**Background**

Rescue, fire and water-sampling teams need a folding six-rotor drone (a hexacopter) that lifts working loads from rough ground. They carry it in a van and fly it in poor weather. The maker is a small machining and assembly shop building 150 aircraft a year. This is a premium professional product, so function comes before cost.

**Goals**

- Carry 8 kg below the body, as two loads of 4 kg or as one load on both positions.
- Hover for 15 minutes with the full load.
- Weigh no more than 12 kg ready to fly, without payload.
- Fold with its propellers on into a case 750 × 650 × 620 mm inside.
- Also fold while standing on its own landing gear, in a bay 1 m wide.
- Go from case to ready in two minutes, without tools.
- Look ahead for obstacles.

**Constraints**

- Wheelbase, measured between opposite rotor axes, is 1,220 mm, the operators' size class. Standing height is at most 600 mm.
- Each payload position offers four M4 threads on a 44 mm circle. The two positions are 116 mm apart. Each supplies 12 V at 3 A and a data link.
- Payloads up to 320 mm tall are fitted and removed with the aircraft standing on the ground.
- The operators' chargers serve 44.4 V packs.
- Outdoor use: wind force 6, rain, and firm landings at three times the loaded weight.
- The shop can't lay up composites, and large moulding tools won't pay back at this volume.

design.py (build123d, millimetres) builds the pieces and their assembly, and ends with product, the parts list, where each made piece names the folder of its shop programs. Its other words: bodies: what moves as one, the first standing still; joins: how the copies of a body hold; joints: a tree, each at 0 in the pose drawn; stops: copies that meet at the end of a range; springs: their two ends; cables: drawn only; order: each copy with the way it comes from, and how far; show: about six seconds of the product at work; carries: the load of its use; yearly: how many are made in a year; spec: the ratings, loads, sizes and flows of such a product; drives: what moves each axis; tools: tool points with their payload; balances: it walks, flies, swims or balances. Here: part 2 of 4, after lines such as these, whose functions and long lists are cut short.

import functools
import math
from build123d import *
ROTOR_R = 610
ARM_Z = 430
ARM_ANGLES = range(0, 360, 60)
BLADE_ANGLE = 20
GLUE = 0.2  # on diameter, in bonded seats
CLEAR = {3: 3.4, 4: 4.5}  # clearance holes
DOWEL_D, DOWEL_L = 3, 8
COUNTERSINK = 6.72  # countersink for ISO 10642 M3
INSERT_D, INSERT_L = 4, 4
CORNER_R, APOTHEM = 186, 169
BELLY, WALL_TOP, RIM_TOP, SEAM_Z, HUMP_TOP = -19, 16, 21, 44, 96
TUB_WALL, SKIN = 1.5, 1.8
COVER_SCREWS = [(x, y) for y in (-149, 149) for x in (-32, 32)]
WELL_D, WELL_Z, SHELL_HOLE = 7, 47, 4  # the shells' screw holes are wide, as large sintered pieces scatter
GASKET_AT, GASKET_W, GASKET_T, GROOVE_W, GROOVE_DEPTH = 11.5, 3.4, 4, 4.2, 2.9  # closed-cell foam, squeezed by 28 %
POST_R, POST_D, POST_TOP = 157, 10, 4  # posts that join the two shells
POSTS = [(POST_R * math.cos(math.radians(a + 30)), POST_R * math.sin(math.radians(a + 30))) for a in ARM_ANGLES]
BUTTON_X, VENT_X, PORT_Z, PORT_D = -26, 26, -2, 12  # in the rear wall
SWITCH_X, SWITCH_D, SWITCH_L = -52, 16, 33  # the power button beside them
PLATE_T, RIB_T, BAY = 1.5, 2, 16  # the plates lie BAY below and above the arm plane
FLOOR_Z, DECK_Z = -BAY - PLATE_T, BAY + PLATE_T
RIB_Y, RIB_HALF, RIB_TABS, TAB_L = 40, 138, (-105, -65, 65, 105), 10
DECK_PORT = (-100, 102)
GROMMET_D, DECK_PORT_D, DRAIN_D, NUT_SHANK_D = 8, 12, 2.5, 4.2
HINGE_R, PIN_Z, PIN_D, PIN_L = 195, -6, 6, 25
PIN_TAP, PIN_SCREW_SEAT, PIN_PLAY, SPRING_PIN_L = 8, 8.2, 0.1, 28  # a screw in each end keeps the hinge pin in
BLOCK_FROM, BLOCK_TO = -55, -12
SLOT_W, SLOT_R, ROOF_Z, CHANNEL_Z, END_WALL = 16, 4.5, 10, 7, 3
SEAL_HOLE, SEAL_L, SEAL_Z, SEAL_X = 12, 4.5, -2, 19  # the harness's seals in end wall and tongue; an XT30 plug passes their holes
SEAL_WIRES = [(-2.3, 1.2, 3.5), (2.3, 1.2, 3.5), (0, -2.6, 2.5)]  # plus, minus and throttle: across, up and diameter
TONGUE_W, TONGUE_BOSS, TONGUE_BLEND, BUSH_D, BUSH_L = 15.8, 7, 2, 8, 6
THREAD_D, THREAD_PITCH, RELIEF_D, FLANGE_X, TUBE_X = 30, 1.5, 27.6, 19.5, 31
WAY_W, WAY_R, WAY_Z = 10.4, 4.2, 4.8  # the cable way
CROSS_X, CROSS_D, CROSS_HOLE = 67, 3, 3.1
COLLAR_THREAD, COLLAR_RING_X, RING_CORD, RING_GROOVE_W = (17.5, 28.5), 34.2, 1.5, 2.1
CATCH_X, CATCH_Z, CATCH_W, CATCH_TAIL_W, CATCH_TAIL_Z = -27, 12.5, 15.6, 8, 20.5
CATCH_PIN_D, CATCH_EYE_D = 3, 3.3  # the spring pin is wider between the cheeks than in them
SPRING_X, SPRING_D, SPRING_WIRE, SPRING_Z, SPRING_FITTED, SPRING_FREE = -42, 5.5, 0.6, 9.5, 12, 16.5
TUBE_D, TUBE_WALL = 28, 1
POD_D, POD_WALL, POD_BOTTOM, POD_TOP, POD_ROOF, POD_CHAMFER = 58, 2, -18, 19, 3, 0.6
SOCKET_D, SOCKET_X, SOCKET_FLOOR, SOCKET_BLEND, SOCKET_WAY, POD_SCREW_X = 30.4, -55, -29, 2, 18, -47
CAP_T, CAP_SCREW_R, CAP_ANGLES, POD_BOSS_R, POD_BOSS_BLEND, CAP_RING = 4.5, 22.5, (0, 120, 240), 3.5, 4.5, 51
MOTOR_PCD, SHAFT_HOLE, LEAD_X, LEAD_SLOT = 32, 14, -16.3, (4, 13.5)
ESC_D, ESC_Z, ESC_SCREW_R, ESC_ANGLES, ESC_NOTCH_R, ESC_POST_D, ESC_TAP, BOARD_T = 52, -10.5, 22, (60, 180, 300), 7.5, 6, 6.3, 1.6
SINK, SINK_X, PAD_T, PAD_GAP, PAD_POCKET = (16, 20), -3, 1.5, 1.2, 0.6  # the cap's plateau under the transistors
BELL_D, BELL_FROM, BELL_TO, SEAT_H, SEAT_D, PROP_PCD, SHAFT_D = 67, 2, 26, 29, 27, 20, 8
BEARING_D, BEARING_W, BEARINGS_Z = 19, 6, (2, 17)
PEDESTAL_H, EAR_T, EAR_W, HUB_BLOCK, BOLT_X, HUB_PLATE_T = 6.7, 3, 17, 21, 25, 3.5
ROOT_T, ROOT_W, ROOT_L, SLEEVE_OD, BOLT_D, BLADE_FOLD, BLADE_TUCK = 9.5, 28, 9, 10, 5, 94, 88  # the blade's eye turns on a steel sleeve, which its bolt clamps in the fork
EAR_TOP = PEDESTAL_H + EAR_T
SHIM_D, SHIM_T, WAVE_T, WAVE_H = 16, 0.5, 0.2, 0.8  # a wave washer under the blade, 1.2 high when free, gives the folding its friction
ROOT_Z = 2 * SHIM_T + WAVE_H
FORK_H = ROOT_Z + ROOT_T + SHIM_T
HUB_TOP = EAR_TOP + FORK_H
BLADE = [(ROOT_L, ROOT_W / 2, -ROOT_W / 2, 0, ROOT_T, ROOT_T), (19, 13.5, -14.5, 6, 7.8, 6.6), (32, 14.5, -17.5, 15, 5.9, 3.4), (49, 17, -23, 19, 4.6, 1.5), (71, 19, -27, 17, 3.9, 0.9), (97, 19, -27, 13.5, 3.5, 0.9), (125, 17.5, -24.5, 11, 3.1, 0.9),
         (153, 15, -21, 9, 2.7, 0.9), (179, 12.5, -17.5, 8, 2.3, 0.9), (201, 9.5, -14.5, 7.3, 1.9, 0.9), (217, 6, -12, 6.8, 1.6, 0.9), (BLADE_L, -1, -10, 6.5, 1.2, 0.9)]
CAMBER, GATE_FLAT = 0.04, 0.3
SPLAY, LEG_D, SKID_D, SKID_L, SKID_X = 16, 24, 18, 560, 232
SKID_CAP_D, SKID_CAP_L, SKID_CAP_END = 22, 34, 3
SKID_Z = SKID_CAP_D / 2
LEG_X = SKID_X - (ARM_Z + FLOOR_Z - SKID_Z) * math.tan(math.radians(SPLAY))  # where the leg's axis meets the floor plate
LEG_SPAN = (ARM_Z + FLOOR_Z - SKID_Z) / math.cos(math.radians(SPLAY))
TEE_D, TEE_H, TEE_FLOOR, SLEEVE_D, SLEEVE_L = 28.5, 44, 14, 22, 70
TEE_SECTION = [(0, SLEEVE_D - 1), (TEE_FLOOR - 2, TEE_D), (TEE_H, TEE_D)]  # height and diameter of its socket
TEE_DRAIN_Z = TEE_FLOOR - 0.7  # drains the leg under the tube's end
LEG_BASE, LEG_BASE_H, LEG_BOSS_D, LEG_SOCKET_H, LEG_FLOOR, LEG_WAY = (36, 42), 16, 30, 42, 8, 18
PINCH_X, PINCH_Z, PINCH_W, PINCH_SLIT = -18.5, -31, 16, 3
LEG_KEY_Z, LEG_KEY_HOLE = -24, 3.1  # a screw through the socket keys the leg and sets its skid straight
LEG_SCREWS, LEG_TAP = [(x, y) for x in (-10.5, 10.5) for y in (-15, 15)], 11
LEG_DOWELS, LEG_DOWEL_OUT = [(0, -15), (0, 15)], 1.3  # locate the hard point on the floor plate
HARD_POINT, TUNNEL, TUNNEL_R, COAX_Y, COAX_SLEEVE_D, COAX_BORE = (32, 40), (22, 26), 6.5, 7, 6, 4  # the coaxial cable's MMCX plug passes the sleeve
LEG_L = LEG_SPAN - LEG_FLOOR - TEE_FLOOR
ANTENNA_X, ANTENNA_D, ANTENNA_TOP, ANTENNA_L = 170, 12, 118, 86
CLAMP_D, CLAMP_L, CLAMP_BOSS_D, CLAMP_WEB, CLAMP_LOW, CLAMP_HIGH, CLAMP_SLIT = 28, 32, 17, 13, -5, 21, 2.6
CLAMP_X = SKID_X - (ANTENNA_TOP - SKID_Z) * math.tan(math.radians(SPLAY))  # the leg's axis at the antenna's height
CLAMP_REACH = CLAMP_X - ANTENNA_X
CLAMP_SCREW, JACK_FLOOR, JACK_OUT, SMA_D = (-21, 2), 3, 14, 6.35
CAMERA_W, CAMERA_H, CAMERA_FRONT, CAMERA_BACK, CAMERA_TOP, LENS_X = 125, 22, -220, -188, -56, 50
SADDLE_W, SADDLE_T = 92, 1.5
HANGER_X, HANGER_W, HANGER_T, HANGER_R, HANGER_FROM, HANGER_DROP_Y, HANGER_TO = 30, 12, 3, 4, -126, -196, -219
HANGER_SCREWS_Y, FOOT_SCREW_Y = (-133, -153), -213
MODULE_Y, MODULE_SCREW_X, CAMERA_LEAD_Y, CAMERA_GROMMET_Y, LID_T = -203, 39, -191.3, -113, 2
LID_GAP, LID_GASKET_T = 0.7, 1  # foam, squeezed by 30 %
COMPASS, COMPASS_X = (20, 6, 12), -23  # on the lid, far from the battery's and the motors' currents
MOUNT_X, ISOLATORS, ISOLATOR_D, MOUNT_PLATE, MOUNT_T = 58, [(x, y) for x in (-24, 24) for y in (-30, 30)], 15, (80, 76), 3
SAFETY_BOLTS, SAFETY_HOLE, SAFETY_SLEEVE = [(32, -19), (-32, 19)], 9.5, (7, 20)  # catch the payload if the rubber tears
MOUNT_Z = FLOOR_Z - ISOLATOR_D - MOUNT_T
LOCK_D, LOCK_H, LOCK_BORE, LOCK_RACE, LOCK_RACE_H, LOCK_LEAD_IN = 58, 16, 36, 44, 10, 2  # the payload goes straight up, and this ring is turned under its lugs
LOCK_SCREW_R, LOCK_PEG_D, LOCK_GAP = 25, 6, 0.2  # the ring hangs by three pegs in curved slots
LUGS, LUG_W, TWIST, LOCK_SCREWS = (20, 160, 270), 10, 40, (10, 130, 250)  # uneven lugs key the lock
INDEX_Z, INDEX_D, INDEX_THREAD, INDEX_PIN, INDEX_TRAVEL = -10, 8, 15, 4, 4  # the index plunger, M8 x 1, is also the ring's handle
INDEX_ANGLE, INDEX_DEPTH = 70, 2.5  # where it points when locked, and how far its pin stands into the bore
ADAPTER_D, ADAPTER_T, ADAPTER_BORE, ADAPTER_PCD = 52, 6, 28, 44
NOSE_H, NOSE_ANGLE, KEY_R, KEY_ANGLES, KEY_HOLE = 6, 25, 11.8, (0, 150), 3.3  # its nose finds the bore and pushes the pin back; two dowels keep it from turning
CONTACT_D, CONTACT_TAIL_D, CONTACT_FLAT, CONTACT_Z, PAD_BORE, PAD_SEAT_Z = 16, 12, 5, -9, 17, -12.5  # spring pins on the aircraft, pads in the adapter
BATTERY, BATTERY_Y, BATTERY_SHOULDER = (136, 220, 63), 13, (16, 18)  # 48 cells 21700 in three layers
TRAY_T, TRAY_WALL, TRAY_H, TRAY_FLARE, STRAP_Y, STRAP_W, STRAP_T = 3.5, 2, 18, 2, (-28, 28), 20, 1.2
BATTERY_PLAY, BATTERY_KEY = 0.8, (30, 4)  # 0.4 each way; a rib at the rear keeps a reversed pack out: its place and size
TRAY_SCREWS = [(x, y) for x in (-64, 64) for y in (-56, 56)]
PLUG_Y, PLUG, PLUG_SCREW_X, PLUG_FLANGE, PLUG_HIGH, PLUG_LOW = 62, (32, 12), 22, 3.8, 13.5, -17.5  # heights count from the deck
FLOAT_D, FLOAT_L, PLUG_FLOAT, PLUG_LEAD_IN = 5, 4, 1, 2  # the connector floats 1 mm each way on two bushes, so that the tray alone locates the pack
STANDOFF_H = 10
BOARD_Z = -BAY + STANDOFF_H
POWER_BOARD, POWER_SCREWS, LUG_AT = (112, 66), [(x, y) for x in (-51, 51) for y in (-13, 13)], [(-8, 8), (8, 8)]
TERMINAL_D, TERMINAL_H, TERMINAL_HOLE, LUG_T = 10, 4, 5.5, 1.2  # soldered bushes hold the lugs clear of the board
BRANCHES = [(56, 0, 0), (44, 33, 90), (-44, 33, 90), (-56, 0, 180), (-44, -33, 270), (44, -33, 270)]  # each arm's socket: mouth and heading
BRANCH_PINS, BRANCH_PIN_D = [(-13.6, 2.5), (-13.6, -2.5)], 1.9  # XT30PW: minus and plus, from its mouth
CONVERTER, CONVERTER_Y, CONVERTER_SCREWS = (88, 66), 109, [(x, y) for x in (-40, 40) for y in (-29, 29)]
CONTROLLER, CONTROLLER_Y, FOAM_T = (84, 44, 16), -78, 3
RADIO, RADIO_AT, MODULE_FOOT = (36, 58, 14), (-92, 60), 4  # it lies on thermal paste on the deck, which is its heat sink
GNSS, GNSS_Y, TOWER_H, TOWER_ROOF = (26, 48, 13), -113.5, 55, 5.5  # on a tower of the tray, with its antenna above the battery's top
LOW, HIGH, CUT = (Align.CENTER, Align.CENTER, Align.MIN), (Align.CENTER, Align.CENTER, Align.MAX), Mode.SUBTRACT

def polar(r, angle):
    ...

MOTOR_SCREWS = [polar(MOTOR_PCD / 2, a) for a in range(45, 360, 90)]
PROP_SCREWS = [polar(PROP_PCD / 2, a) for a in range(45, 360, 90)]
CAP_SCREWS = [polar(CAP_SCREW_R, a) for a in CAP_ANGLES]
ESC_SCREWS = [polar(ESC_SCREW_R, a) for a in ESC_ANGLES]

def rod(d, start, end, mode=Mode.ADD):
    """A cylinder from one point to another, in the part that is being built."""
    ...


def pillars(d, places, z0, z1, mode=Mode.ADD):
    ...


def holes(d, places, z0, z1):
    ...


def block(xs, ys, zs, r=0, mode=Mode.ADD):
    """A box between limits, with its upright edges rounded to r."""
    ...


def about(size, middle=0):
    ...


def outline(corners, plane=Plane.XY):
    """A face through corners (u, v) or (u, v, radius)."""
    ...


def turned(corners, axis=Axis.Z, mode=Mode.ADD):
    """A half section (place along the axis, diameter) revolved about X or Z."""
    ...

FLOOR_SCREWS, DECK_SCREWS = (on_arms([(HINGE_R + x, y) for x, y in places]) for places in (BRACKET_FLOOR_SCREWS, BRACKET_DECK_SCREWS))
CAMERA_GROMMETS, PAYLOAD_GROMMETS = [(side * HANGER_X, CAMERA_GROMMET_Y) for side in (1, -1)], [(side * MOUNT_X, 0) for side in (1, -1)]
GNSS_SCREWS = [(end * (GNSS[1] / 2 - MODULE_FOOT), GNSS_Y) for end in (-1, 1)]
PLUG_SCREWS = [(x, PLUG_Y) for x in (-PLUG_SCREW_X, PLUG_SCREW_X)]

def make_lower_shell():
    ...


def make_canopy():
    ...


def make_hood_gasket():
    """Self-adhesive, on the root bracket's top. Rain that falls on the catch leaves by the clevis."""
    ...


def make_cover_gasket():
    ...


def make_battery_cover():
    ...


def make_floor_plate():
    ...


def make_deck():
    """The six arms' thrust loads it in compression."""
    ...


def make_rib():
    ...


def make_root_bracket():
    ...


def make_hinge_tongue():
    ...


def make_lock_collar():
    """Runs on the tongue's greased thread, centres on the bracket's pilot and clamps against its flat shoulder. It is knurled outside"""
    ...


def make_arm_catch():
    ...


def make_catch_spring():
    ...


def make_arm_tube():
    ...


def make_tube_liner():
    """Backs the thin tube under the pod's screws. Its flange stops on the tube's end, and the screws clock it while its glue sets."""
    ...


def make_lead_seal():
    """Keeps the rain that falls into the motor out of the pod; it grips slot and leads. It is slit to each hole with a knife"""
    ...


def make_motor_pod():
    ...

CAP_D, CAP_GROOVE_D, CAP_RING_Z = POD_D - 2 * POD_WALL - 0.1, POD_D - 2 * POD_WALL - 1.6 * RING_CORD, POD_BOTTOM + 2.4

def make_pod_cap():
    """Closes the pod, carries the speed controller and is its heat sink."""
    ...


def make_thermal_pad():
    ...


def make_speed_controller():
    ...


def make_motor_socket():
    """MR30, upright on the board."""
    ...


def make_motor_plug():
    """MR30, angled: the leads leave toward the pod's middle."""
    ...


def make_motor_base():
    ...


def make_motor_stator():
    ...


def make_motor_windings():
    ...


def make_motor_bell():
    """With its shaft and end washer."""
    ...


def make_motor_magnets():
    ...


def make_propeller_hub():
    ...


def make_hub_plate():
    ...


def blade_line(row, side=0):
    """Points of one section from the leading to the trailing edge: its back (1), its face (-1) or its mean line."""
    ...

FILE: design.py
BLADE_STEPS = [0, 0.1, 0.2, 0.34, 0.52, 0.71, 0.87, 1]  # spacing of those points along each curve


@functools.cache
def make_anticlockwise_blade():
    with BuildPart() as blade:
        for row in BLADE:
            back, face = blade_line(row, 1), blade_line(row, -1)
            with BuildSketch(Plane.YZ.offset(row[0])):
                with BuildLine():
                    add([Edge.make_spline([Vector(p) for p in line], parameters=BLADE_STEPS) for line in (back, face)])
                    Line(back[0], face[0])
                    Line(back[-1], face[-1])
                make_face()
        loft()
        with BuildSketch(Plane.XY.offset(-ROOT_T / 2)):
            Circle(ROOT_W / 2)
            split(bisect_by=Plane.YZ, keep=Keep.BOTTOM)
            Rectangle(ROOT_L, ROOT_W, align=(Align.MIN, Align.CENTER))
            Circle(SLEEVE_OD / 2 + 0.1, mode=CUT)
            split(bisect_by=Plane.YZ.offset(GATE_FLAT - ROOT_W / 2))  # where the gate is cut off
        extrude(amount=ROOT_T)
    return blade.part


def make_clockwise_blade():
    with BuildPart() as blade:
        add(mirror(make_anticlockwise_blade(), Plane.XZ, mode=Mode.PRIVATE))
    return blade.part


# ---------------------------------------------------------------- Landing gear
def make_leg_hard_point():
    """Ties floor plate and deck together above a leg; the side arm's wires pass through it."""
    with BuildPart() as point:
        block(about(HARD_POINT[0]), about(HARD_POINT[1]), about(2 * BAY))
        with BuildSketch(Plane.YZ):
            RectangleRounded(*TUNNEL, TUNNEL_R)
        extrude(amount=HARD_POINT[0], both=True, mode=CUT)
        holes(CLEAR[4], LEG_SCREWS, -BAY, BAY)
        holes(COAX_SLEEVE_D, [(0, COAX_Y)], -BAY, BAY)
        holes(DOWEL_D, LEG_DOWELS, -BAY, BAY)
    return point.part


def leg_boss_plan():
    with BuildSketch() as plan:
        Circle(LEG_BOSS_D / 2)
        RectangleRounded(2 * (4.5 - PINCH_X), PINCH_W, 1.5)
        with Locations((LEG_BOSS_D, 0)):
            Rectangle(2 * LEG_BOSS_D, 2 * LEG_BOSS_D, mode=CUT)
        Circle(LEG_BOSS_D / 2)
        fillet([v for v in plan.vertices() if abs(abs(v.Y) - PINCH_W / 2) < 0.01 and abs(math.hypot(v.X, v.Y) - LEG_BOSS_D / 2) < 0.01], 5.5)
    return plan.sketch


def make_leg_socket():
    """The leg runs down its z axis; the slanted top lies against the floor plate."""
    seat = Plane.XY.rotated((0, SPLAY, 0))
    with BuildPart() as socket:
        block(about(LEG_BASE[0]), about(LEG_BASE[1]), (-LEG_BASE_H, LEG_BASE_H), 4)
        split(bisect_by=seat, keep=Keep.BOTTOM)
        extrude(Pos(Z=-LEG_SOCKET_H) * leg_boss_plan(), LEG_SOCKET_H - LEG_BASE_H)
        holes(LEG_D + GLUE / 2, [(0, 0)], -LEG_SOCKET_H, -LEG_FLOOR)
        holes(LEG_WAY, [(0, 0)], -LEG_FLOOR, LEG_BASE_H)
        with BuildSketch(Plane.YZ):
            with Locations((0, -LEG_SOCKET_H)):
                SlotOverall(2 * (LEG_SOCKET_H - LEG_BASE_H - 1), PINCH_SLIT, rotation=90)
        extrude(amount=-LEG_BOSS_D, mode=CUT)
        rod(CLEAR[4], (PINCH_X, 0, PINCH_Z), (PINCH_X, PINCH_W, PINCH_Z), CUT)
        rod(4, (PINCH_X, 0, PINCH_Z), (PINCH_X, -PINCH_W, PINCH_Z), CUT)
        rod(3, (0, 0, LEG_KEY_Z), (0, LEG_BOSS_D, LEG_KEY_Z), CUT)
        for x, y in LEG_SCREWS:
            rod(4, seat.from_local_coords((x, y, 1)), seat.from_local_coords((x, y, -LEG_TAP)), CUT)
    return socket.part


COAX_EXIT = (ANTENNA_TOP + JACK_OUT + 3 - SKID_Z) / math.cos(math.radians(SPLAY)) - TEE_FLOOR  # from the leg's lower end


def tube(d, length):
    with BuildPart() as part:
        Cylinder(d / 2, length, align=LOW)
        Cylinder(d / 2 - TUBE_WALL, length, align=LOW, mode=CUT)
    return part.part


def make_leg_tube():
    with BuildPart() as leg:
        add(tube(LEG_D, LEG_L))
        rod(7, (0, 0, COAX_EXIT), (-LEG_D, 0, COAX_EXIT), CUT)
        rod(LEG_KEY_HOLE, (0, 0, LEG_L + LEG_FLOOR + LEG_KEY_Z), (0, LEG_D, LEG_L + LEG_FLOOR + LEG_KEY_Z), CUT)
    return leg.part


def make_skid_tube():
    return tube(SKID_D, SKID_L)


def tee_solid():
    with BuildPart() as solid:
        rod(SLEEVE_D, (0, -SLEEVE_L / 2, 0), (0, SLEEVE_L / 2, 0))
        turned([(0, 0), *TEE_SECTION, (TEE_H, 0)])
    return solid.part


def make_t_fitting():
    with BuildPart() as tee:
        add(tee_solid())
        holes(LEG_D + GLUE, [(0, 0)], TEE_FLOOR, TEE_H)
        rod(SKID_D + GLUE, (0, -SLEEVE_L, 0), (0, SLEEVE_L, 0), CUT)
        ends = [e for e in tee.edges().filter_by(GeomType.CIRCLE) if abs(e.arc_center.Y) > SLEEVE_L / 2 - 0.01 or e.arc_center.Z > TEE_H - 0.01]
        chamfer([e for e in ends if min(abs(2 * e.radius - d - GLUE) for d in (LEG_D, SKID_D)) < 0.01], 0.5)  # lead-ins for the tubes
        rod(DRAIN_D, (0, 0, TEE_DRAIN_Z), (-TEE_D, 0, TEE_DRAIN_Z), CUT)
        with Locations(Plane((0, 0, TEE_DRAIN_Z), z_dir=(1, 0, 0))):
            Cone(DRAIN_D / 2, 0, 0.3 * DRAIN_D, align=LOW, mode=CUT)  # the drill's point
    return tee.part


def make_skid_cap():
    """Open toward -z; the tube's end stops at z = 0."""
    mouth, ribs = SKID_CAP_END - SKID_CAP_L, []
    for z in (mouth + 9, mouth + 19):
        ribs += [(z - 1.5, SKID_CAP_D), (z - 0.7, SKID_CAP_D - 1.2), (z + 0.7, SKID_CAP_D - 1.2), (z + 1.5, SKID_CAP_D)]
    with BuildPart() as cap:
        turned([(0, 0), (0, SKID_D - 0.5), (mouth + 1, SKID_D - 0.5), (mouth, SKID_D + 0.6), (mouth, SKID_CAP_D - 1), (mouth + 1, SKID_CAP_D), *ribs, (SKID_CAP_END, SKID_CAP_D, 2.5), (SKID_CAP_END, 0)])
    return cap.part


def make_antenna_clamp():
    """Upright, with its origin on the leg's axis; the antenna's boss stands toward -x."""
    along = Vector(-math.sin(math.radians(SPLAY)), 0, math.cos(math.radians(SPLAY)))
    boss, (x, z) = [(-CLAMP_REACH, 0)], CLAMP_SCREW
    with BuildPart() as clamp:
        rod(CLAMP_D, along * (3 - CLAMP_L / 2), along * (3 + CLAMP_L / 2))
        chamfer(clamp.edges().filter_by(GeomType.CIRCLE), 0.6)
        extrude(outline([(-CLAMP_REACH, CLAMP_LOW), (-6, CLAMP_LOW), (-10, CLAMP_HIGH - 4), (-20, CLAMP_HIGH - 1, 3), (-CLAMP_REACH, CLAMP_HIGH - 1)], Plane.XZ), CLAMP_WEB / 2, both=True)
        pillars(CLAMP_BOSS_D, boss, CLAMP_LOW + 1, CLAMP_HIGH)
        rod(LEG_D + GLUE, along * -CLAMP_L, along * CLAMP_L, CUT)
        holes(ANTENNA_D + 0.6, boss, CLAMP_LOW, 0)
        holes(SMA_D + 0.3, boss, 0, JACK_FLOOR)
        block(about(8.4, -CLAMP_REACH), about(8.4), (JACK_FLOOR, CLAMP_HIGH), mode=CUT)
        block((-CLAMP_REACH, 0), about(CLAMP_SLIT), about(2 * CLAMP_L), mode=CUT)  # the slit, and the coaxial cable's way
        rod(CLEAR[3], (x, 0, z), (x, CLAMP_WEB, z), CUT)
        rod(INSERT_D, (x, 0, z), (x, -CLAMP_WEB, z), CUT)
    return clamp.part


def make_antenna():
    with BuildPart() as antenna:
        turned([(0, SMA_D), (0, ANTENNA_D), (-ANTENNA_L, ANTENNA_D, 3), (-ANTENNA_L, 0), (-7, 0), (-7, SMA_D)])
    return antenna.part


def make_antenna_jack():
    """SMA right-angle bulkhead jack, 1/4-36."""
    with BuildPart() as jack:
        block(about(8), about(8), (JACK_FLOOR, CLAMP_HIGH), 0.5)
        turned([(-6, 0), (-6, SMA_D), (CLAMP_HIGH + 2.5, SMA_D, 1.5), (CLAMP_HIGH + 2.5, 0)])
    return jack.part


# ---------------------------------------------------------------- Stereo camera
CAMERA_Z, CAMERA_DEPTH = CAMERA_TOP - CAMERA_H / 2, CAMERA_BACK - CAMERA_FRONT
MODULE_DEPTH = MODULE_Y - CAMERA_FRONT


def camera_face(y, inset=0):
    with BuildSketch(Plane.XZ.offset(-y)) as face:
        RectangleRounded(CAMERA_W - 2 * inset, CAMERA_H - 2 * inset, max(5 - inset, 1))
    return face.sketch


def make_camera_housing():
    """Its origin is the middle of the front face."""
    feet, top = [(x, FOOT_SCREW_Y - CAMERA_FRONT) for x in (-HANGER_X, HANGER_X)], CAMERA_H / 2 + SADDLE_T
    with BuildPart() as housing:
        extrude(camera_face(0), -CAMERA_DEPTH)
        chamfer(housing.edges().group_by(Axis.Y)[0], 1.2)
        block(about(SADDLE_W), (2, CAMERA_DEPTH), (0, top), 1)
        extrude(camera_face(2.5, SKIN), -CAMERA_DEPTH, mode=CUT)
        extrude(camera_face(0, 3), -0.5, mode=CUT)  # the sunk front
        pillars(8, feet, top - 7, top)
        holes(INSERT_D, feet, top - INSERT_L - 1.5, top)
        for side in (-1, 1):
            rod(8, (side * MODULE_SCREW_X, 2.5, 0), (side * MODULE_SCREW_X, MODULE_DEPTH, 0))
            rod(INSERT_D, (side * MODULE_SCREW_X, MODULE_DEPTH - 7, 0), (side * MODULE_SCREW_X, MODULE_DEPTH, 0), CUT)
            rod(12 + 2 * GLUE, (side * LENS_X, 0, 0), (side * LENS_X, 1.5, 0), CUT)
            rod(9.5, (side * LENS_X, 0, 0), (side * LENS_X, 2.5, 0), CUT)
            block(about(3.6, side * HANGER_X), (CAMERA_LEAD_Y - CAMERA_FRONT - 1.8, CAMERA_DEPTH + 2), (0, top), 1.7, CUT)  # a lead is laid in from behind, under the hanger, and sealed with silicone
    return housing.part


def make_camera_lid():
    """Its posts press the module onto the housing's bosses."""
    with BuildPart() as lid:
        extrude(camera_face(CAMERA_DEPTH + LID_GAP), -LID_T)
        for x in (-MODULE_SCREW_X, MODULE_SCREW_X):
            rod(9, (x, MODULE_DEPTH + BOARD_T, 0), (x, CAMERA_DEPTH + 1, 0))
            rod(6.4, (x, MODULE_DEPTH + 4, 0), (x, CAMERA_DEPTH + 2 * LID_T, 0), CUT)
            rod(CLEAR[3], (x, MODULE_DEPTH, 0), (x, CAMERA_DEPTH, 0), CUT)
    return lid.part


def make_lid_gasket():
    with BuildPart() as gasket:
        with BuildSketch():
            RectangleRounded(CAMERA_W, CAMERA_H, 5)
            offset(amount=-SKIN, mode=CUT)
        extrude(amount=LID_GASKET_T)
    return gasket.part


def make_compass():
    w, depth, h = COMPASS
    with BuildPart() as compass:
        block(about(w), (-depth, 0), about(h), 0.5)
    return compass.part


def make_camera_module():
    with BuildPart() as module:
        extrude(camera_face(MODULE_DEPTH, 2.6), -BOARD_T)
        block(about(8, HANGER_X), (MODULE_DEPTH + BOARD_T, CAMERA_DEPTH - 1), (-2, 4))  # socket and plug
        block(about(16), (MODULE_DEPTH - 2, MODULE_DEPTH), about(12))  # processor
        for side in (-1, 1):
            block(about(12, side * LENS_X), (MODULE_DEPTH - 5, MODULE_DEPTH), about(12))
            rod(9, (side * LENS_X, 3, 0), (side * LENS_X, MODULE_DEPTH, 0))
            rod(3.2, (side * MODULE_SCREW_X, 0, 0), (side * MODULE_SCREW_X, CAMERA_DEPTH, 0), CUT)
    return module.part


HANGER_FOOT_Z = CAMERA_TOP + SADDLE_T


def make_camera_hanger():
    """Heights and lengths as in the body."""
    inner, outer, back = HANGER_R, HANGER_R + HANGER_T, HANGER_DROP_Y + HANGER_T
    with BuildPart() as hanger:
        extrude(outline([(HANGER_FROM, BELLY), (HANGER_DROP_Y, BELLY, outer), (HANGER_DROP_Y, HANGER_FOOT_Z + HANGER_T, inner), (HANGER_TO, HANGER_FOOT_Z + HANGER_T), (HANGER_TO, HANGER_FOOT_Z),
                         (back, HANGER_FOOT_Z, outer), (back, BELLY - HANGER_T, inner), (HANGER_FROM, BELLY - HANGER_T)], Plane.YZ), HANGER_W / 2, both=True)
        holes(CLEAR[3], [(0, y) for y in (*HANGER_SCREWS_Y, FOOT_SCREW_Y)], HANGER_FOOT_Z, BELLY)
    return hanger.part


# ---------------------------------------------------------------- Payload mounts
LOCK_PLACES = [polar(LOCK_SCREW_R, a) for a in LOCK_SCREWS]
ADAPTER_NECK, ADAPTER_UNDER, ADAPTER_TOP, LUG_D = LOCK_BORE - 0.1, -LOCK_H - 0.1, -0.3, LOCK_RACE - 0.6
LUG_TOP, NOSE_D = ADAPTER_TOP - NOSE_H, ADAPTER_NECK - 2 * NOSE_H * math.tan(math.radians(NOSE_ANGLE))
KEYS, INDEX_TIP_R = [polar(KEY_R, a) for a in KEY_ANGLES], LOCK_BORE / 2 - INDEX_DEPTH
ADAPTER_SCREWS = [polar(ADAPTER_PCD / 2, a) for a in range(45, 360, 90)]


def contact_tail(play=0):
    """Round, with a flat that clocks the contact block."""
    with BuildSketch() as plan:
        Circle(CONTACT_TAIL_D / 2 + play)
        split(bisect_by=Plane.YZ.offset(-CONTACT_FLAT - play))
    return plan.sketch


def make_payload_plate():
    with BuildPart() as plate:
        block(about(MOUNT_PLATE[0]), about(MOUNT_PLATE[1]), (0, MOUNT_T), 8)
        with BuildSketch():
            for a in LOCK_SCREWS:
                SlotArc(Edge.make_circle(LOCK_SCREW_R, start_angle=a, end_angle=a + TWIST), LOCK_PEG_D + 0.3)  # their ends stop the ring
            add(contact_tail(0.1))
        extrude(amount=MOUNT_T, mode=CUT)
        holes(CLEAR[4], ISOLATORS, 0, MOUNT_T)
        holes(SAFETY_HOLE, SAFETY_BOLTS, 0, MOUNT_T)
        holes(DOWEL_D, KEYS, 0, MOUNT_T)
    return plate.part


def lug_way(angle, turn, wider=0):
    """The room that a lug sweeps from its gate through that turn of the ring."""
    reach, width = 11, 10
    with BuildSketch() as way:
        SlotArc(Edge.make_circle((LOCK_RACE - width) / 2, start_angle=angle - TWIST - reach, end_angle=angle - TWIST + turn + reach), width + 2 * wider)
    return way.sketch


def make_twist_lock():
    lead = LOCK_LEAD_IN
    with BuildPart() as lock:
        turned([(-LOCK_GAP, LOCK_BORE), (-LOCK_GAP, LOCK_D), (-LOCK_H, LOCK_D), (-LOCK_H, LOCK_BORE + 2 * lead), (lead - LOCK_H, LOCK_BORE)])
        for a in LUGS:
            extrude(lug_way(a, 0), LOCK_H, (0, 0, -1), mode=CUT)
            extrude(lug_way(a, TWIST), LOCK_RACE_H, (0, 0, -1), mode=CUT)
            loft([Pos(Z=-LOCK_H) * lug_way(a, 0, lead), Pos(Z=lead - LOCK_H) * lug_way(a, 0)], ruled=True, mode=CUT)
        pillars(LOCK_PEG_D, LOCK_PLACES, -LOCK_GAP, MOUNT_T)
        holes(3, LOCK_PLACES, -LOCK_RACE_H, MOUNT_T)
        rod(INDEX_D, (0, 0, INDEX_Z), (*polar(LOCK_D, INDEX_ANGLE), INDEX_Z), CUT)
    return lock.part


def lug_plan():
    with BuildSketch() as plan:
        for a in LUGS:
            with Locations(Rot(Z=a) * Pos(LOCK_RACE / 4, 0)):
                Rectangle(LOCK_RACE / 2, LUG_W)
        Circle(LUG_D / 2, mode=Mode.INTERSECT)
        Circle(ADAPTER_NECK / 2)
        fillet([v for v in plan.vertices() if abs(math.hypot(v.X, v.Y) - ADAPTER_NECK / 2) < 0.01 and min(math.dist((v.X, v.Y), polar(LOCK_BORE / 2, a)) for a in LUGS) < LUG_W], 2.1)
    return plan.sketch


def make_payload_adapter():
    """Stays on the payload: 4 x M4 on a 44 circle. A load of 8 kg carries both adapters, 116 apart."""
    neck, under, bottom = ADAPTER_NECK, ADAPTER_UNDER, ADAPTER_UNDER - ADAPTER_T
    with BuildPart() as adapter:
        turned([(ADAPTER_TOP, 0), (ADAPTER_TOP, NOSE_D), (LUG_TOP, neck), (under, neck), (under, ADAPTER_D), (bottom + 0.5, ADAPTER_D), (bottom, ADAPTER_D - 1), (bottom, 0)])
        extrude(Pos(Z=-LOCK_RACE_H) * lug_plan(), LOCK_RACE_H + LUG_TOP)
        turned([(ADAPTER_TOP, 0), (ADAPTER_TOP, PAD_BORE + 1), (ADAPTER_TOP - 0.5, PAD_BORE), (PAD_SEAT_Z, PAD_BORE), (PAD_SEAT_Z, ADAPTER_BORE), (bottom, ADAPTER_BORE), (bottom, 0)], mode=CUT)
        holes(KEY_HOLE, KEYS, PAD_SEAT_Z, 0)
        with Locations(*[(x, y, ADAPTER_TOP) for x, y in KEYS]):
            Cone(KEY_HOLE / 2, KEY_HOLE / 2 + 0.6, 0.6, align=HIGH, mode=CUT)
        holes(4, ADAPTER_SCREWS, bottom, under)
        rod(INDEX_PIN + 0.1, (*polar(INDEX_TIP_R - 0.5, INDEX_ANGLE), INDEX_Z), (*polar(neck, INDEX_ANGLE), INDEX_Z), CUT)
    return adapter.part


def make_contact_block():
    """With its pins at their working height, pressed in by 1 mm."""
    with BuildPart() as contacts:
        pillars(CONTACT_D, [(0, 0)], CONTACT_Z + 2, 0)
        extrude(contact_tail(), MOUNT_T + 3)
        pillars(1.5, [polar(5, a) for a in range(0, 360, 45)], CONTACT_Z, CONTACT_Z + 2)
    return contacts.part


def make_pad_block():
    """The contact block's mate: eight flush pads, clocked by two pegs. The payload's lead is soldered to its underside."""
    with BuildPart() as pads:
        turned([(CONTACT_Z, 0), (CONTACT_Z, PAD_BORE - 0.1), (PAD_SEAT_Z, PAD_BORE - 0.1), (PAD_SEAT_Z, ADAPTER_BORE - GLUE), (PAD_SEAT_Z - 2, ADAPTER_BORE - GLUE), (PAD_SEAT_Z - 2, 0)])
        pillars(KEY_HOLE - GLUE, KEYS, PAD_SEAT_Z, PAD_SEAT_Z + 2)
    return pads.part


def make_isolator_plate():
    with BuildPart() as plate:
        turned([(-10, 0), (-10, 3), (-9.5, 4), (0, 4), (0, ISOLATOR_D - 0.6), (1.5, ISOLATOR_D - 0.6), (1.5, 0)])
    return plate.part


def make_isolator_rubber():
    with BuildPart() as rubber:
        pillars(ISOLATOR_D, [(0, 0)], 1.5, ISOLATOR_D - 1.5)
    return rubber.part


def make_index_body():
    """Its hexagon stands on z = 0."""
    with BuildPart() as body:
        turned([(-INDEX_THREAD, 0), (-INDEX_THREAD, INDEX_D - 1.2), (0.6 - INDEX_THREAD, INDEX_D), (0, INDEX_D), (0, 0)])
        with BuildSketch():
            RegularPolygon(5, 6, major_radius=False)
        extrude(amount=5)
        holes(INDEX_PIN + 0.06, [(0, 0)], -INDEX_THREAD, 5)
    return body.part


def make_index_pin():
    """With its knob."""
    tip = -INDEX_THREAD - INDEX_TRAVEL
    with BuildPart() as pin:
        turned([(tip, 0), (tip, INDEX_PIN - 0.6), (tip + 0.3, INDEX_PIN), (5.3, INDEX_PIN), (5.3, 11), (11, 11, 4), (15, 18, 1.5), (18, 18, 1.5), (22.3, 9, 4), (22.3, 0)])
    return pin.part


# ---------------------------------------------------------------- Battery and avionics
PLUG_EARS, BATTERY_REAR = (2 * PLUG_SCREW_X + 11, PLUG[1]), BATTERY_Y + BATTERY[1] / 2


def tray_plan(z, by=0):
    """The room for the pack, or an outline round it."""
    with BuildSketch(Plane.XY.offset(z)) as plan:
        with Locations((0, BATTERY_Y)):
            RectangleRounded(BATTERY[0] + BATTERY_PLAY + 2 * by, BATTERY[1] + BATTERY_PLAY + 2 * by, 7 + by)
    return plan.sketch


def make_battery_tray():
    w, flare_z, (key_x, key) = BATTERY[0] + BATTERY_PLAY, TRAY_H - 2 * TRAY_FLARE, BATTERY_KEY
    tower_x, tower_y = about(GNSS[1]), about(GNSS[0], GNSS_Y)
    with BuildPart() as tray:
        loft([tray_plan(0, TRAY_WALL), tray_plan(flare_z, TRAY_WALL), tray_plan(TRAY_H, TRAY_WALL + TRAY_FLARE - 0.5)], ruled=True)
        block(tower_x, (tower_y[0], BATTERY_Y), (0, flare_z), 4)
        block(tower_x, tower_y, (0, TOWER_H), 4)
        block(about(GNSS[1] - 2 * TRAY_WALL), about(GNSS[0] - 2 * TRAY_WALL, GNSS_Y), (0, TOWER_H - TOWER_ROOF), 2, CUT)
        block(about(GNSS[1] - 20), (tower_y[0], tower_y[1] + 1), (TRAY_H + 2, TOWER_H - TOWER_ROOF - 2), mode=CUT)
        holes(INSERT_D, GNSS_SCREWS, TOWER_H - TOWER_ROOF, TOWER_H)
        loft([tray_plan(TRAY_T), tray_plan(flare_z), tray_plan(TRAY_H, TRAY_FLARE)], ruled=True, mode=CUT)
        block(about(key, key_x), (BATTERY_REAR - key + 1, BATTERY_REAR + TRAY_WALL), (0, TRAY_H - 1))
        for y in STRAP_Y:
            block(about(w + 10), about(STRAP_W + 1, y), (0, STRAP_T + 0.3), mode=CUT)
            for side in (-1, 1):
                block((side * BATTERY[0] / 2, side * w), about(STRAP_W + 1, y), (0, TRAY_H), mode=CUT)
        for y, h in ((-64, 42), (0, 22), (97, 32)):
            block(about(w - 34), about(h, y), (0, TRAY_T), 6, CUT)
        block(about(PLUG_EARS[0] + 3 * PLUG_FLOAT), about(PLUG_EARS[1] + 3 * PLUG_FLOAT, PLUG_Y), (0, TRAY_T), 2, CUT)
        holes(CLEAR[3], TRAY_SCREWS, 0, TRAY_T)
        with Locations(*[(x, y, TRAY_T) for x, y in TRAY_SCREWS]):
            CounterSinkHole(CLEAR[3] / 2, COUNTERSINK / 2 + 0.3, TRAY_T, 90)
    return tray.part


def battery_section(foot=0):
    """Across the pack, whose top layer of cells is the narrowest."""
    half, h, (inward, down) = BATTERY[0] / 2, BATTERY[2], BATTERY_SHOULDER
    return outline([(-half, foot), (half, foot), (half, h - down, 10), (half - inward, h, 10), (inward - half, h, 10), (-half, h - down, 10)], Plane.XZ)


def make_battery():
    key_x, key = BATTERY_KEY
    socket, recess = (PLUG[0] + 0.4, PLUG[1] + 0.4), FLOAT_L + 4.5 - TRAY_T
    with BuildPart() as battery:
        extrude(Pos(Y=BATTERY_Y) * battery_section(), BATTERY[1] / 2, both=True)
        block(about(BATTERY[0]), about(BATTERY[1], BATTERY_Y), (0, BATTERY[2]), 7, Mode.INTERSECT)
        block(about(key + 2, key_x), (BATTERY_REAR - key, BATTERY_REAR), (0, TRAY_H), mode=CUT)
        block(about(PLUG_EARS[0] + 4), about(PLUG_EARS[1] + 4, PLUG_Y), (0, recess), 2, CUT)  # clears the connector's ears
        block(about(socket[0]), about(socket[1], PLUG_Y), (0, PLUG_HIGH - TRAY_T + 1), mode=CUT)
    return battery.part


def make_battery_strap():
    """Round battery and tray; its ends overlap on the side."""
    inside = Pos(Z=TRAY_T) * battery_section(STRAP_T + 0.3 - TRAY_T)
    with BuildPart() as strap:
        extrude(offset(inside, STRAP_T, kind=Kind.INTERSECTION, mode=Mode.PRIVATE), STRAP_W / 2, both=True)
        extrude(inside, STRAP_W / 2, both=True, mode=CUT)
        block((BATTERY[0] / 2, BATTERY[0] / 2 + 2 * STRAP_T), about(STRAP_W), (TRAY_H, TRAY_T + BATTERY[2] - BATTERY_SHOULDER[1] - 5))
    return strap.part


def make_battery_connector():
    """Its ears lie on the deck."""
    with BuildPart() as plug:
        block(about(PLUG[0]), about(PLUG[1]), (PLUG_LOW, PLUG_HIGH))
        chamfer(plug.edges().group_by(Axis.Z)[-1], PLUG_LEAD_IN)
        block(about(PLUG_EARS[0]), about(PLUG_EARS[1]), (0, PLUG_FLANGE), 3)
        holes(FLOAT_D + 2 * PLUG_FLOAT, [(x, 0) for x, _ in PLUG_SCREWS], 0, PLUG_FLANGE)
    return plug.part


def make_float_bush():
    with BuildPart() as bush:
        turned([(0, 3.2), (0, FLOAT_D), (FLOAT_L, FLOAT_D), (FLOAT_L, 9.5), (FLOAT_L + 1, 9.5), (FLOAT_L + 1, 3.2)])
    return bush.part


def branch_pins(x, y, heading):
    return [tuple((Pos(x, y) * Rot(Z=heading) * Pos(*pin)).position)[:2] for pin in BRANCH_PINS]

def make_power_board():
    with BuildPart() as board:
        block(about(POWER_BOARD[0]), about(POWER_BOARD[1]), (0, BOARD_T), 2)
        holes(3.2, POWER_SCREWS, 0, BOARD_T)
        holes(TERMINAL_HOLE, LUG_AT, 0, BOARD_T)
        holes(BRANCH_PIN_D, [pin for branch in BRANCHES for pin in branch_pins(*branch)], 0, BOARD_T)
    return board.part


def make_converter_board():
    with BuildPart() as board:
        block(about(CONVERTER[0]), about(CONVERTER[1]), (0, BOARD_T), 2)
        holes(3.2, CONVERTER_SCREWS, 0, BOARD_T)
    return board.part


def make_branch_socket():
    """XT30, lying on the board with its mouth at x = 0."""
    with BuildPart() as socket:
        block((-15, 0), about(10.2), (0, 5.2))
        pillars(BRANCH_PIN_D - 0.2, BRANCH_PINS, -BOARD_T - 1, 0)
        block((-5.5, 0), about(8.4), (0.9, 4.3), mode=CUT)
    return socket.part


def make_branch_plug():
    with BuildPart() as plug:
        block((0, 10), about(10.2), (0, 5.2), 0.8)
        block((-5, 0), about(8.44), (0.9, 4.3))
    return plug.part


def make_arm_socket():
    """XT30 on the harness's outer end, with its mouth at x = 0."""
    with BuildPart() as socket:
        block((-12, 0), about(10.2), (0, 5.2), 0.8)
        block((-5.5, 0), about(8.4), (0.9, 4.3), mode=CUT)
    return socket.part


def make_terminal_bush():
    with BuildPart() as bush:
        turned([(-BOARD_T, 4), (-BOARD_T, TERMINAL_HOLE - 0.1), (0, TERMINAL_HOLE - 0.1), (0, TERMINAL_D), (TERMINAL_H, TERMINAL_D), (TERMINAL_H, 4)])
    return bush.part


def make_cable_lug():
    with BuildPart() as lug:
        block(about(9), (-4.5, 10), (0, LUG_T), 3)
        rod(7.4, (0, 8, 3.7), (0, 19, 3.7))
        rod(5, (0, 11, 3.7), (0, 19, 3.7), CUT)
        holes(4.3, [(0, 0)], 0, LUG_T)
    return lug.part


def make_flight_controller():
    w, length, h = CONTROLLER
    with BuildPart() as controller:
        block(about(w), about(length), (0, h), 3)
        chamfer(controller.edges().group_by(Axis.Z)[-1], 1.5)
        block(about(38), about(38), (h, h + 6), 3)  # the damped and heated inertial units
        for y in (-length / 2, length / 2):
            for x in (-31, -20, -9, 10, 30):
                block(about(8, x), about(2, y), (6, 11))  # latching plugs
        for x in (-w / 2, w / 2):
            for y in (-14, -5, 4, 13):
                block(about(2, x), about(7, y), (6, 11))
    return controller.part


def make_controller_pad():
    with BuildPart() as pad:
        block(about(CONTROLLER[0] - 8), about(CONTROLLER[1] - 6), (0, FOAM_T), 3)
    return pad.part


def module_feet(size):
    """A notch in each end, whose floor is screwed down from above."""
    for end in (-1, 1):
        y = end * (size[1] / 2 - MODULE_FOOT)
        block(about(6.6), (y - end * 3.3, end * size[1]), (MODULE_FOOT, size[2]), 3.2, CUT)
        holes(CLEAR[3], [(0, y)], 0, MODULE_FOOT)


def make_radio():
    with BuildPart() as radio:
        block(about(RADIO[0]), about(RADIO[1]), (0, RADIO[2]), 2)
        for x in range(-12, 13, 6):
            block(about(3, x), about(RADIO[1]), (RADIO[2] - 3, RADIO[2]), mode=CUT)  # cooling ribs
        module_feet(RADIO)
    return radio.part


def make_positioning_unit():
    with BuildPart() as unit:
        block(about(GNSS[0]), about(GNSS[1]), (0, GNSS[2] - 4), 4)
        block(about(25), about(25), (GNSS[2] - 4, GNSS[2]), 2)  # patch antenna
        module_feet(GNSS)
    return unit.part


def make_safety_button():
    with BuildPart() as button:
        turned([(-18, 0), (-18, PORT_D - 2), (-12, PORT_D - 2), (-12, PORT_D), (0, PORT_D), (0, PORT_D + 2), (0.7, PORT_D + 2), (1.5, PORT_D + 0.4), (1.5, 9.2), (1, 9.2), (1, 9), (1.8, 9), (1.8, 0)])
        for x in (-2.5, 2.5):
            block(about(0.5, x), about(2.2), (-23, -18))
    return button.part


def make_power_button():
    """Latching, with a light ring."""
    d = SWITCH_D
    with BuildPart() as button:
        turned([(7 - SWITCH_L, 0), (7 - SWITCH_L, d - 2), (-15, d - 2), (-15, d), (0, d), (0, d + 2), (1, d + 2), (2, d), (2, 12.4), (1.5, 12.4), (1.5, 12), (2.3, 12), (2.3, 0)])
        for x, y in ((-4, 0), (0, 0), (4, 0), (0, -4), (0, 4)):
            block(about(0.5, x), about(2.2, y), (-SWITCH_L, 7 - SWITCH_L))
    return button.part


def make_pressure_vent():
    with BuildPart() as vent:
        turned([(-8, 6), (-8, PORT_D), (0, PORT_D), (0, 17), (5, 17, 1.5), (5, 0), (3, 0), (3, 6)])
        rod(1.5, (-10, 0, 2), (10, 0, 2), CUT)
    return vent.part


# ---------------------------------------------------------------- Standard parts
def screw(kind, d, length):
    """ISO 7380 (button), ISO 4762 (cap) or ISO 10642 (countersunk)."""
    shank = [(-length, 0), (-length, 0.76 * d), (0.12 * d - length, d)]
    head, top = {"button": ([(0, d), (0, 1.9 * d), (0.08 * d, 1.9 * d), (0.33 * d, 1.55 * d), (0.55 * d, 0.8 * d)], 0.55 * d),
                 "cap": ([(0, d), (0, 1.25 * d + 1.75), (0.9 * d, 1.25 * d + 1.75), (d, 1.25 * d + 1.25)], d),
                 "countersunk": ([(-0.62 * d, d), (0, 2.24 * d)], 0)}[kind]
    with BuildPart() as part:
        turned([*shank, *head, (top, 0)])
        with BuildSketch(Plane.XY.offset(top)):
            RegularPolygon((0.5 * d + (1 if kind == "cap" else 0.5)) / 2, 6, major_radius=False)
        extrude(amount=-0.35 * d, mode=CUT)
    return part.part


def hexagon_nut(d, flats, height, insert=0):
    """A nut or a threaded standoff; insert: the height of a nylon ring on it."""
    with BuildPart() as nut:
        with BuildSketch():
            RegularPolygon(flats / 2, 6, major_radius=False)
        extrude(amount=height)
        if insert:
            pillars(0.93 * flats, [(0, 0)], height, height + insert)
        holes(d, [(0, 0)], 0, height + insert)
    return nut.part


def make_board_standoff():
    flats = 5.5
    with BuildPart() as standoff:
        Cylinder(0.59 * flats, STANDOFF_H, align=LOW)
        chamfer(standoff.edges().filter_by(GeomType.CIRCLE), 0.08 * flats)
        with BuildSketch():
            RegularPolygon(flats / 2, 6, major_radius=False, rotation=30)
        extrude(amount=STANDOFF_H, mode=Mode.INTERSECT)
        holes(3, [(0, 0)], 0, STANDOFF_H)
    return standoff.part


def sleeve(bore, d, height):
    """A washer, bush, insert or bearing ring."""
    with BuildPart() as part:
        Cylinder(d / 2, height, align=LOW)
        Cylinder(bore / 2, height, align=LOW, mode=CUT)
    return part.part


def make_hinge_pin():
    """g6, in holes H7; tapped at both ends."""
    with BuildPart() as pin:
        Cylinder((PIN_D - 0.01) / 2, PIN_L, align=LOW)
        chamfer(pin.edges().filter_by(GeomType.CIRCLE), 0.3)
        holes(4, [(0, 0)], 0, PIN_TAP)
        holes(4, [(0, 0)], PIN_L - PIN_TAP, PIN_L)
    return pin.part


def dowel(d, length):
    """ISO 2338."""
    with BuildPart() as pin:
        Cylinder(d / 2, length, align=LOW)
        chamfer(pin.edges().filter_by(GeomType.CIRCLE), 0.1 * d)
    return pin.part


def make_wave_washer():
    """With three waves, at its working height."""
    wave, turns = (WAVE_H - WAVE_T) / 2, range(0, 360, 10)
    rims = [Edge.make_spline([(*polar(d / 2, a), wave + polar(wave, 3 * a)[0]) for a in turns], periodic=True) for d in (SLEEVE_OD + 0.2, SHIM_D)]
    with BuildPart() as washer:
        extrude(Face.make_surface_from_curves(*rims), WAVE_T, (0, 0, 1))
    return washer.part


def o_ring(bore, cord=RING_CORD):
    with BuildPart() as ring:
        Torus((bore + cord) / 2, cord / 2)
    return ring.part


def spring_pin(d, length):
    """ISO 8752, as it sits in its hole."""
    with BuildPart() as pin:
        turned([(0, 0.6 * d), (0, 0.8 * d), (0.2 * d, d), (length - 0.2 * d, d), (length, 0.8 * d), (length, 0.6 * d)])
        block((-d, 0), about(0.12 * d), (0, length), mode=CUT)
    return pin.part


def grommet(hole, bore, flange_d, flange_t):
    with BuildPart() as part:
        top = PLATE_T + flange_t
        turned([(-flange_t, bore), (-flange_t, flange_d, 0.4 * flange_t), (0, flange_d), (0, hole), (PLATE_T, hole), (PLATE_T, flange_d), (top, flange_d, 0.4 * flange_t), (top, bore)])
    return part.part


def make_clinch_nut():
    with BuildPart() as nut:
        turned([(-0.9, 3), (-0.9, NUT_SHANK_D), (0, NUT_SHANK_D), (0, 6.3), (1.5, 6.3), (1.5, 3)])
    return nut.part


def make_harness_seal():
    """It grips hole and wires. The slits through which it is put on are not drawn"""
    with BuildPart() as seal:
        rod(SEAL_HOLE + 0.6, (0, 0, 0), (SEAL_L, 0, 0))
        for y, z, d in SEAL_WIRES:
            rod(d - 0.3, (0, y, z), (SEAL_L, y, z), CUT)
    return seal.part


def make_camera_window():
    with BuildPart() as window:
        Cylinder(6, 1, align=LOW)
    return window.part


# ---------------------------------------------------------------- Places
BODY = Pos(Z=ARM_Z)
OVER = Rot(X=180)  # head down
ARMS = [BODY * Rot(Z=a) for a in ARM_ANGLES]
HINGES = [arm * Pos(HINGE_R, 0) for arm in ARMS]
PODS = [arm * Pos(ROTOR_R, 0) for arm in ARMS]
MOTORS = [pod * Pos(Z=POD_TOP) for pod in PODS]
ROTORS = [motor * Rot(Z=BLADE_ANGLE - a) for motor, a in zip(MOTORS, ARM_ANGLES)]
HUBS = [rotor * Pos(Z=SEAT_H) for rotor in ROTORS]
BOLTS = [[hub * Rot(Z=a) * Pos(BOLT_X, 0, EAR_TOP) for a in (0, 180)] for hub in HUBS]
SIDES = [Rot(Z=0), Rot(Z=180)]
LEGS = [BODY * side * Pos(LEG_X, 0, FLOOR_Z) * Rot(Y=-SPLAY) for side in SIDES]
TEES = [leg * Pos(Z=-LEG_SPAN) for leg in LEGS]
CLAMPS = [side * Pos(CLAMP_X, 0, ANTENNA_TOP) for side in SIDES]
MOUNTS = [BODY * Pos(x, 0, MOUNT_Z) for x in (MOUNT_X, -MOUNT_X)]
CAMERA = BODY * Pos(0, CAMERA_FRONT, CAMERA_Z)
BOARD_TOP = BOARD_Z + BOARD_T
SOCKETS = [BODY * Pos(x, y, BOARD_TOP) * Rot(Z=a) for x, y, a in BRANCHES]
HANDLES = [mount * Rot(Z=INDEX_ANGLE - 90) for mount in MOUNTS]  # y along the index plunger
INDEXES = [handle * Pos(0, INDEX_TIP_R + INDEX_TRAVEL + INDEX_THREAD, INDEX_Z) * Rot(X=-90) for handle in HANDLES]
PORTS = [BODY * Pos(x, APOTHEM, PORT_Z) * Rot(X=-90) for x in (BUTTON_X, VENT_X, SWITCH_X)]
SEAL_PLACES = [Pos(BLOCK_FROM + END_WALL - SEAL_L, 0, SEAL_Z), Pos(SEAL_X, 0, WAY_Z)]
ARM_PLUG = Pos(POD_SCREW_X + 2, 0, -6.6)  # the harness's outer plug lies in the liner
GNSS_Z, COMPASS_AT = DECK_Z + TOWER_H, CAMERA * Pos(COMPASS_X, CAMERA_DEPTH + LID_GAP)
TO_Y, FROM_Y = Rot(X=-90), Rot(X=90)  # z along +y and along -y


def at_height(places, z, turn=Location(), frame=BODY):
    return [frame * Pos(x, y, z) * turn for x, y in places]


if __name__ == "__main__":
    m3x6, m3x8, m3x12, m4x6, m4x8, m4x16, m5x25 = (screw("button", d, length) for d, length in ((3, 6), (3, 8), (3, 12), (4, 6), (4, 8), (4, 16), (5, 25)))
    m3x30, m4x30, m4x45, sunk_m3x10 = screw("cap", 3, 30), screw("cap", 4, 30), screw("cap", 4, 45), screw("countersunk", 3, 10)
    nut_m3, nut_m4, port_nut = hexagon_nut(3, 5.5, 2.4, 1.6), hexagon_nut(4, 7, 3.2, 1.8), hexagon_nut(PORT_D, 14, 3)
    nut_m5, index_nut, deck_nut, short_dowel = hexagon_nut(5, 8, 4.7, 1.5), hexagon_nut(INDEX_D, 13, 4), make_clinch_nut(), dowel(DOWEL_D, DOWEL_L)
    safety_sleeve, safety_washer, lock_washer, float_bush = sleeve(4.2, *SAFETY_SLEEVE), sleeve(4.3, 12, 1), sleeve(3.2, 9, 0.8), make_float_bush()
    blade_sleeve, shim, wave_washer = sleeve(BOLT_D + 0.1, SLEEVE_OD - 0.03, FORK_H), sleeve(SLEEVE_OD + 0.05, SHIM_D, SHIM_T), make_wave_washer()
    standoff, pillar = make_board_standoff(), hexagon_nut(3, 5.5, 2 * BAY)
    with BuildPart() as heat_set:
        Cylinder(INSERT_D / 2, INSERT_L, align=HIGH)
        Cylinder(1.5, INSERT_L, align=HIGH, mode=CUT)
    insert, bush = heat_set.part, sleeve(PIN_D + 0.02, BUSH_D + 0.04, BUSH_L)
    inner_ring, outer_ring = sleeve(SHAFT_D, 11.5, BEARING_W), sleeve(11.6, BEARING_D, BEARING_W)
    hinge_pin, catch_pin, cross_pin = make_hinge_pin(), spring_pin(CATCH_PIN_D, SPRING_PIN_L), dowel(CROSS_D, TUBE_D)
    collar_ring, cap_ring, harness_seal, lead_seal = o_ring(TUBE_D), o_ring(CAP_RING), make_harness_seal(), make_lead_seal()
    floor_grommet, deck_grommet = grommet(GROMMET_D, 4, 11, 1.2), grommet(DECK_PORT_D, 9, 15, 1.5)
    hood_gasket, coax_sleeve = make_hood_gasket(), sleeve(COAX_BORE, COAX_SLEEVE_D + 0.2, DECK_Z + BAY + 1)
    rib, bracket, tongue, collar, catch, spring = make_rib(), make_root_bracket(), make_hinge_tongue(), make_lock_collar(), make_arm_catch(), make_catch_spring()
    arm_tube, liner, motor_pod, pod_cap, thermal_pad, esc = make_arm_tube(), make_tube_liner(), make_motor_pod(), make_pod_cap(), make_thermal_pad(), make_speed_controller()
    base, stator, windings, bell, magnets = make_motor_base(), make_motor_stator(), make_motor_windings(), make_motor_bell(), make_motor_magnets()
    prop_hub, hub_plate, left_blade, right_blade = make_propeller_hub(), make_hub_plate(), make_anticlockwise_blade(), make_clockwise_blade()
    hard_point, leg_socket, leg_tube, skid_tube, t_fitting, skid_cap = make_leg_hard_point(), make_leg_socket(), make_leg_tube(), make_skid_tube(), make_t_fitting(), make_skid_cap()
    antenna_clamp, antenna, jack, hanger, window = make_antenna_clamp(), make_antenna(), make_antenna_jack(), make_camera_hanger(), make_camera_window()
    payload_plate, twist_lock, adapter, contacts, index_body, index_pin = make_payload_plate(), make_twist_lock(), make_payload_adapter(), make_contact_block(), make_index_body(), make_index_pin()
    isolator_plate, isolator_rubber, strap = make_isolator_plate(), make_isolator_rubber(), make_battery_strap()
    arm_socket, motor_socket, motor_plug, terminal, pads = make_arm_socket(), make_motor_socket(), make_motor_plug(), make_terminal_bush(), make_pad_block()
    branch_socket, branch_plug, lug = make_branch_socket(), make_branch_plug(), make_cable_lug()
    blade_z = Pos(Z=ROOT_Z + ROOT_T / 2)
    feet = [(x, FOOT_SCREW_Y) for x in (HANGER_X, -HANGER_X)]

    assembly = Compound(children=[
        BODY * make_lower_shell(),  # Lower shell-1
        BODY * make_canopy(),  # Canopy-1
        BODY * make_battery_cover(),  # Battery cover-1
        BODY * Pos(Z=SEAM_Z - GROOVE_DEPTH) * make_cover_gasket(),  # Cover gasket-1
        BODY * Pos(Z=FLOOR_Z) * make_floor_plate(),  # Floor plate-1
        BODY * Pos(Z=BAY) * make_deck(),  # Deck-1
        *[BODY * Pos(0, y + RIB_T / 2) * FROM_Y * rib for y in (-RIB_Y, RIB_Y)],  # Rib
        *[p * insert for p in at_height(POSTS, WALL_TOP, OVER)],  # Canopy insert
        *[p * m3x8 for p in at_height(POSTS, WALL_TOP - POST_TOP, OVER)],  # Canopy screw
        *[p * insert for p in at_height(COVER_SCREWS, SEAM_Z)],  # Cover insert
        *[p * m3x8 for p in at_height(COVER_SCREWS, WELL_Z)],  # Cover screw
        *[p * m4x8 for p in at_height(FLOOR_SCREWS, FLOOR_Z, OVER)],  # Floor screw
        *[p * m4x8 for p in at_height(DECK_SCREWS, DECK_Z)],  # Deck screw
        *[p * floor_grommet for p in at_height(CAMERA_GROMMETS, FLOOR_Z)],  # Grommet
        *[p * deck_grommet for p in at_height(PAYLOAD_GROMMETS, FLOOR_Z) + at_height([DECK_PORT], BAY)],  # Large grommet
        *[h * bracket for h in HINGES],  # Root bracket
        *[h * Pos(Z=BAY) * hood_gasket for h in HINGES],  # Hood gasket
        *[h * place * harness_seal for h in HINGES for place in SEAL_PLACES],  # Harness seal
        *[h * Pos(0, -PIN_L / 2, PIN_Z) * TO_Y * hinge_pin for h in HINGES],  # Hinge pin
        *[h * Pos(0, y, PIN_Z) * turn * m4x6 for h in HINGES for y, turn in ((PIN_L / 2, TO_Y), (-PIN_L / 2, FROM_Y))],  # Hinge pin screw
        *[h * tongue for h in HINGES],  # Hinge tongue
        *[h * Pos(0, y, PIN_Z) * turn * bush for h in HINGES for y, turn in ((TONGUE_W / 2, FROM_Y), (-TONGUE_W / 2, TO_Y))],  # Hinge bush
        *[h * collar for h in HINGES],  # Lock collar
        *[h * Pos(COLLAR_RING_X, 0) * Rot(Y=90) * collar_ring for h in HINGES],  # Collar O-ring
        *[h * catch for h in HINGES],  # Arm catch
        *[h * Pos(CATCH_X, -SPRING_PIN_L / 2, CATCH_Z) * TO_Y * catch_pin for h in HINGES],  # Catch pin
        *[h * Pos(SPRING_X, 0, SPRING_Z) * spring for h in HINGES],  # Catch spring
        *[h * Pos(TUBE_X, 0) * arm_tube for h in HINGES],  # Arm tube
        *[h * Pos(CROSS_X, -TUBE_D / 2) * TO_Y * cross_pin for h in HINGES],  # Cross pin
        *[p * Pos(POD_SCREW_X, 0) * liner for p in PODS],  # Tube liner
        *[p * ARM_PLUG * arm_socket for p in PODS],  # Arm socket
        *[p * ARM_PLUG * branch_plug for p in PODS],  # Controller plug
        *[p * motor_pod for p in PODS],  # Motor pod
        *[p * Pos(LEAD_X, 0, POD_TOP - POD_ROOF) * lead_seal for p in PODS],  # Lead seal
        *[p * Pos(POD_SCREW_X, y) * turn * m3x6 for p in PODS for y, turn in ((SOCKET_D / 2, TO_Y), (-SOCKET_D / 2, FROM_Y))],  # Pod screw with thread lock
        *[p * pod_cap for p in PODS],  # Pod cap
        *[p * Pos(Z=CAP_RING_Z) * cap_ring for p in PODS],  # Cap O-ring
        *[s * sunk_m3x10 for p in PODS for s in at_height(CAP_SCREWS, POD_BOTTOM, OVER, p)],  # Cap screw
        *[p * Pos(SINK_X, 0, ESC_Z - PAD_GAP) * thermal_pad for p in PODS],  # Thermal pad
        *[p * Pos(Z=ESC_Z) * esc for p in PODS],  # Speed controller
        *[p * Pos(Z=ESC_Z + BOARD_T) * motor_socket for p in PODS],  # Motor socket
        *[p * Pos(Z=ESC_Z + BOARD_T) * motor_plug for p in PODS],  # Motor plug
        *[s * m3x6 for p in PODS for s in at_height(ESC_SCREWS, ESC_Z + BOARD_T, frame=p)],  # Controller screw
        *[m * base for m in MOTORS],  # Motor base
        *[m * stator for m in MOTORS],  # Motor stator
        *[m * windings for m in MOTORS],  # Motor windings
        *[m * Pos(Z=z) * outer_ring for m in MOTORS for z in BEARINGS_Z],  # Motor bearing outer ring
        *[m * Pos(Z=z) * inner_ring for m in MOTORS for z in BEARINGS_Z],  # Motor bearing inner ring
        *[r * bell for r in ROTORS],  # Motor bell
        *[r * magnets for r in ROTORS],  # Motor magnets
        *[s * m4x8 for p in PODS for s in at_height(MOTOR_SCREWS, POD_TOP - POD_ROOF, OVER, p)],  # Motor screw
        *[h * prop_hub for h in HUBS],  # Propeller hub
        *[h * Pos(Z=HUB_TOP) * hub_plate for h in HUBS],  # Hub plate
        *[s * m3x30 for h in HUBS for s in at_height(PROP_SCREWS, HUB_TOP + HUB_PLATE_T, frame=h)],  # Hub screw
        *[b * blade_z * left_blade for pair in BOLTS[0::2] for b in pair],  # Anticlockwise blade
        *[b * blade_z * right_blade for pair in BOLTS[1::2] for b in pair],  # Clockwise blade
        *[b * blade_sleeve for pair in BOLTS for b in pair],  # Blade sleeve
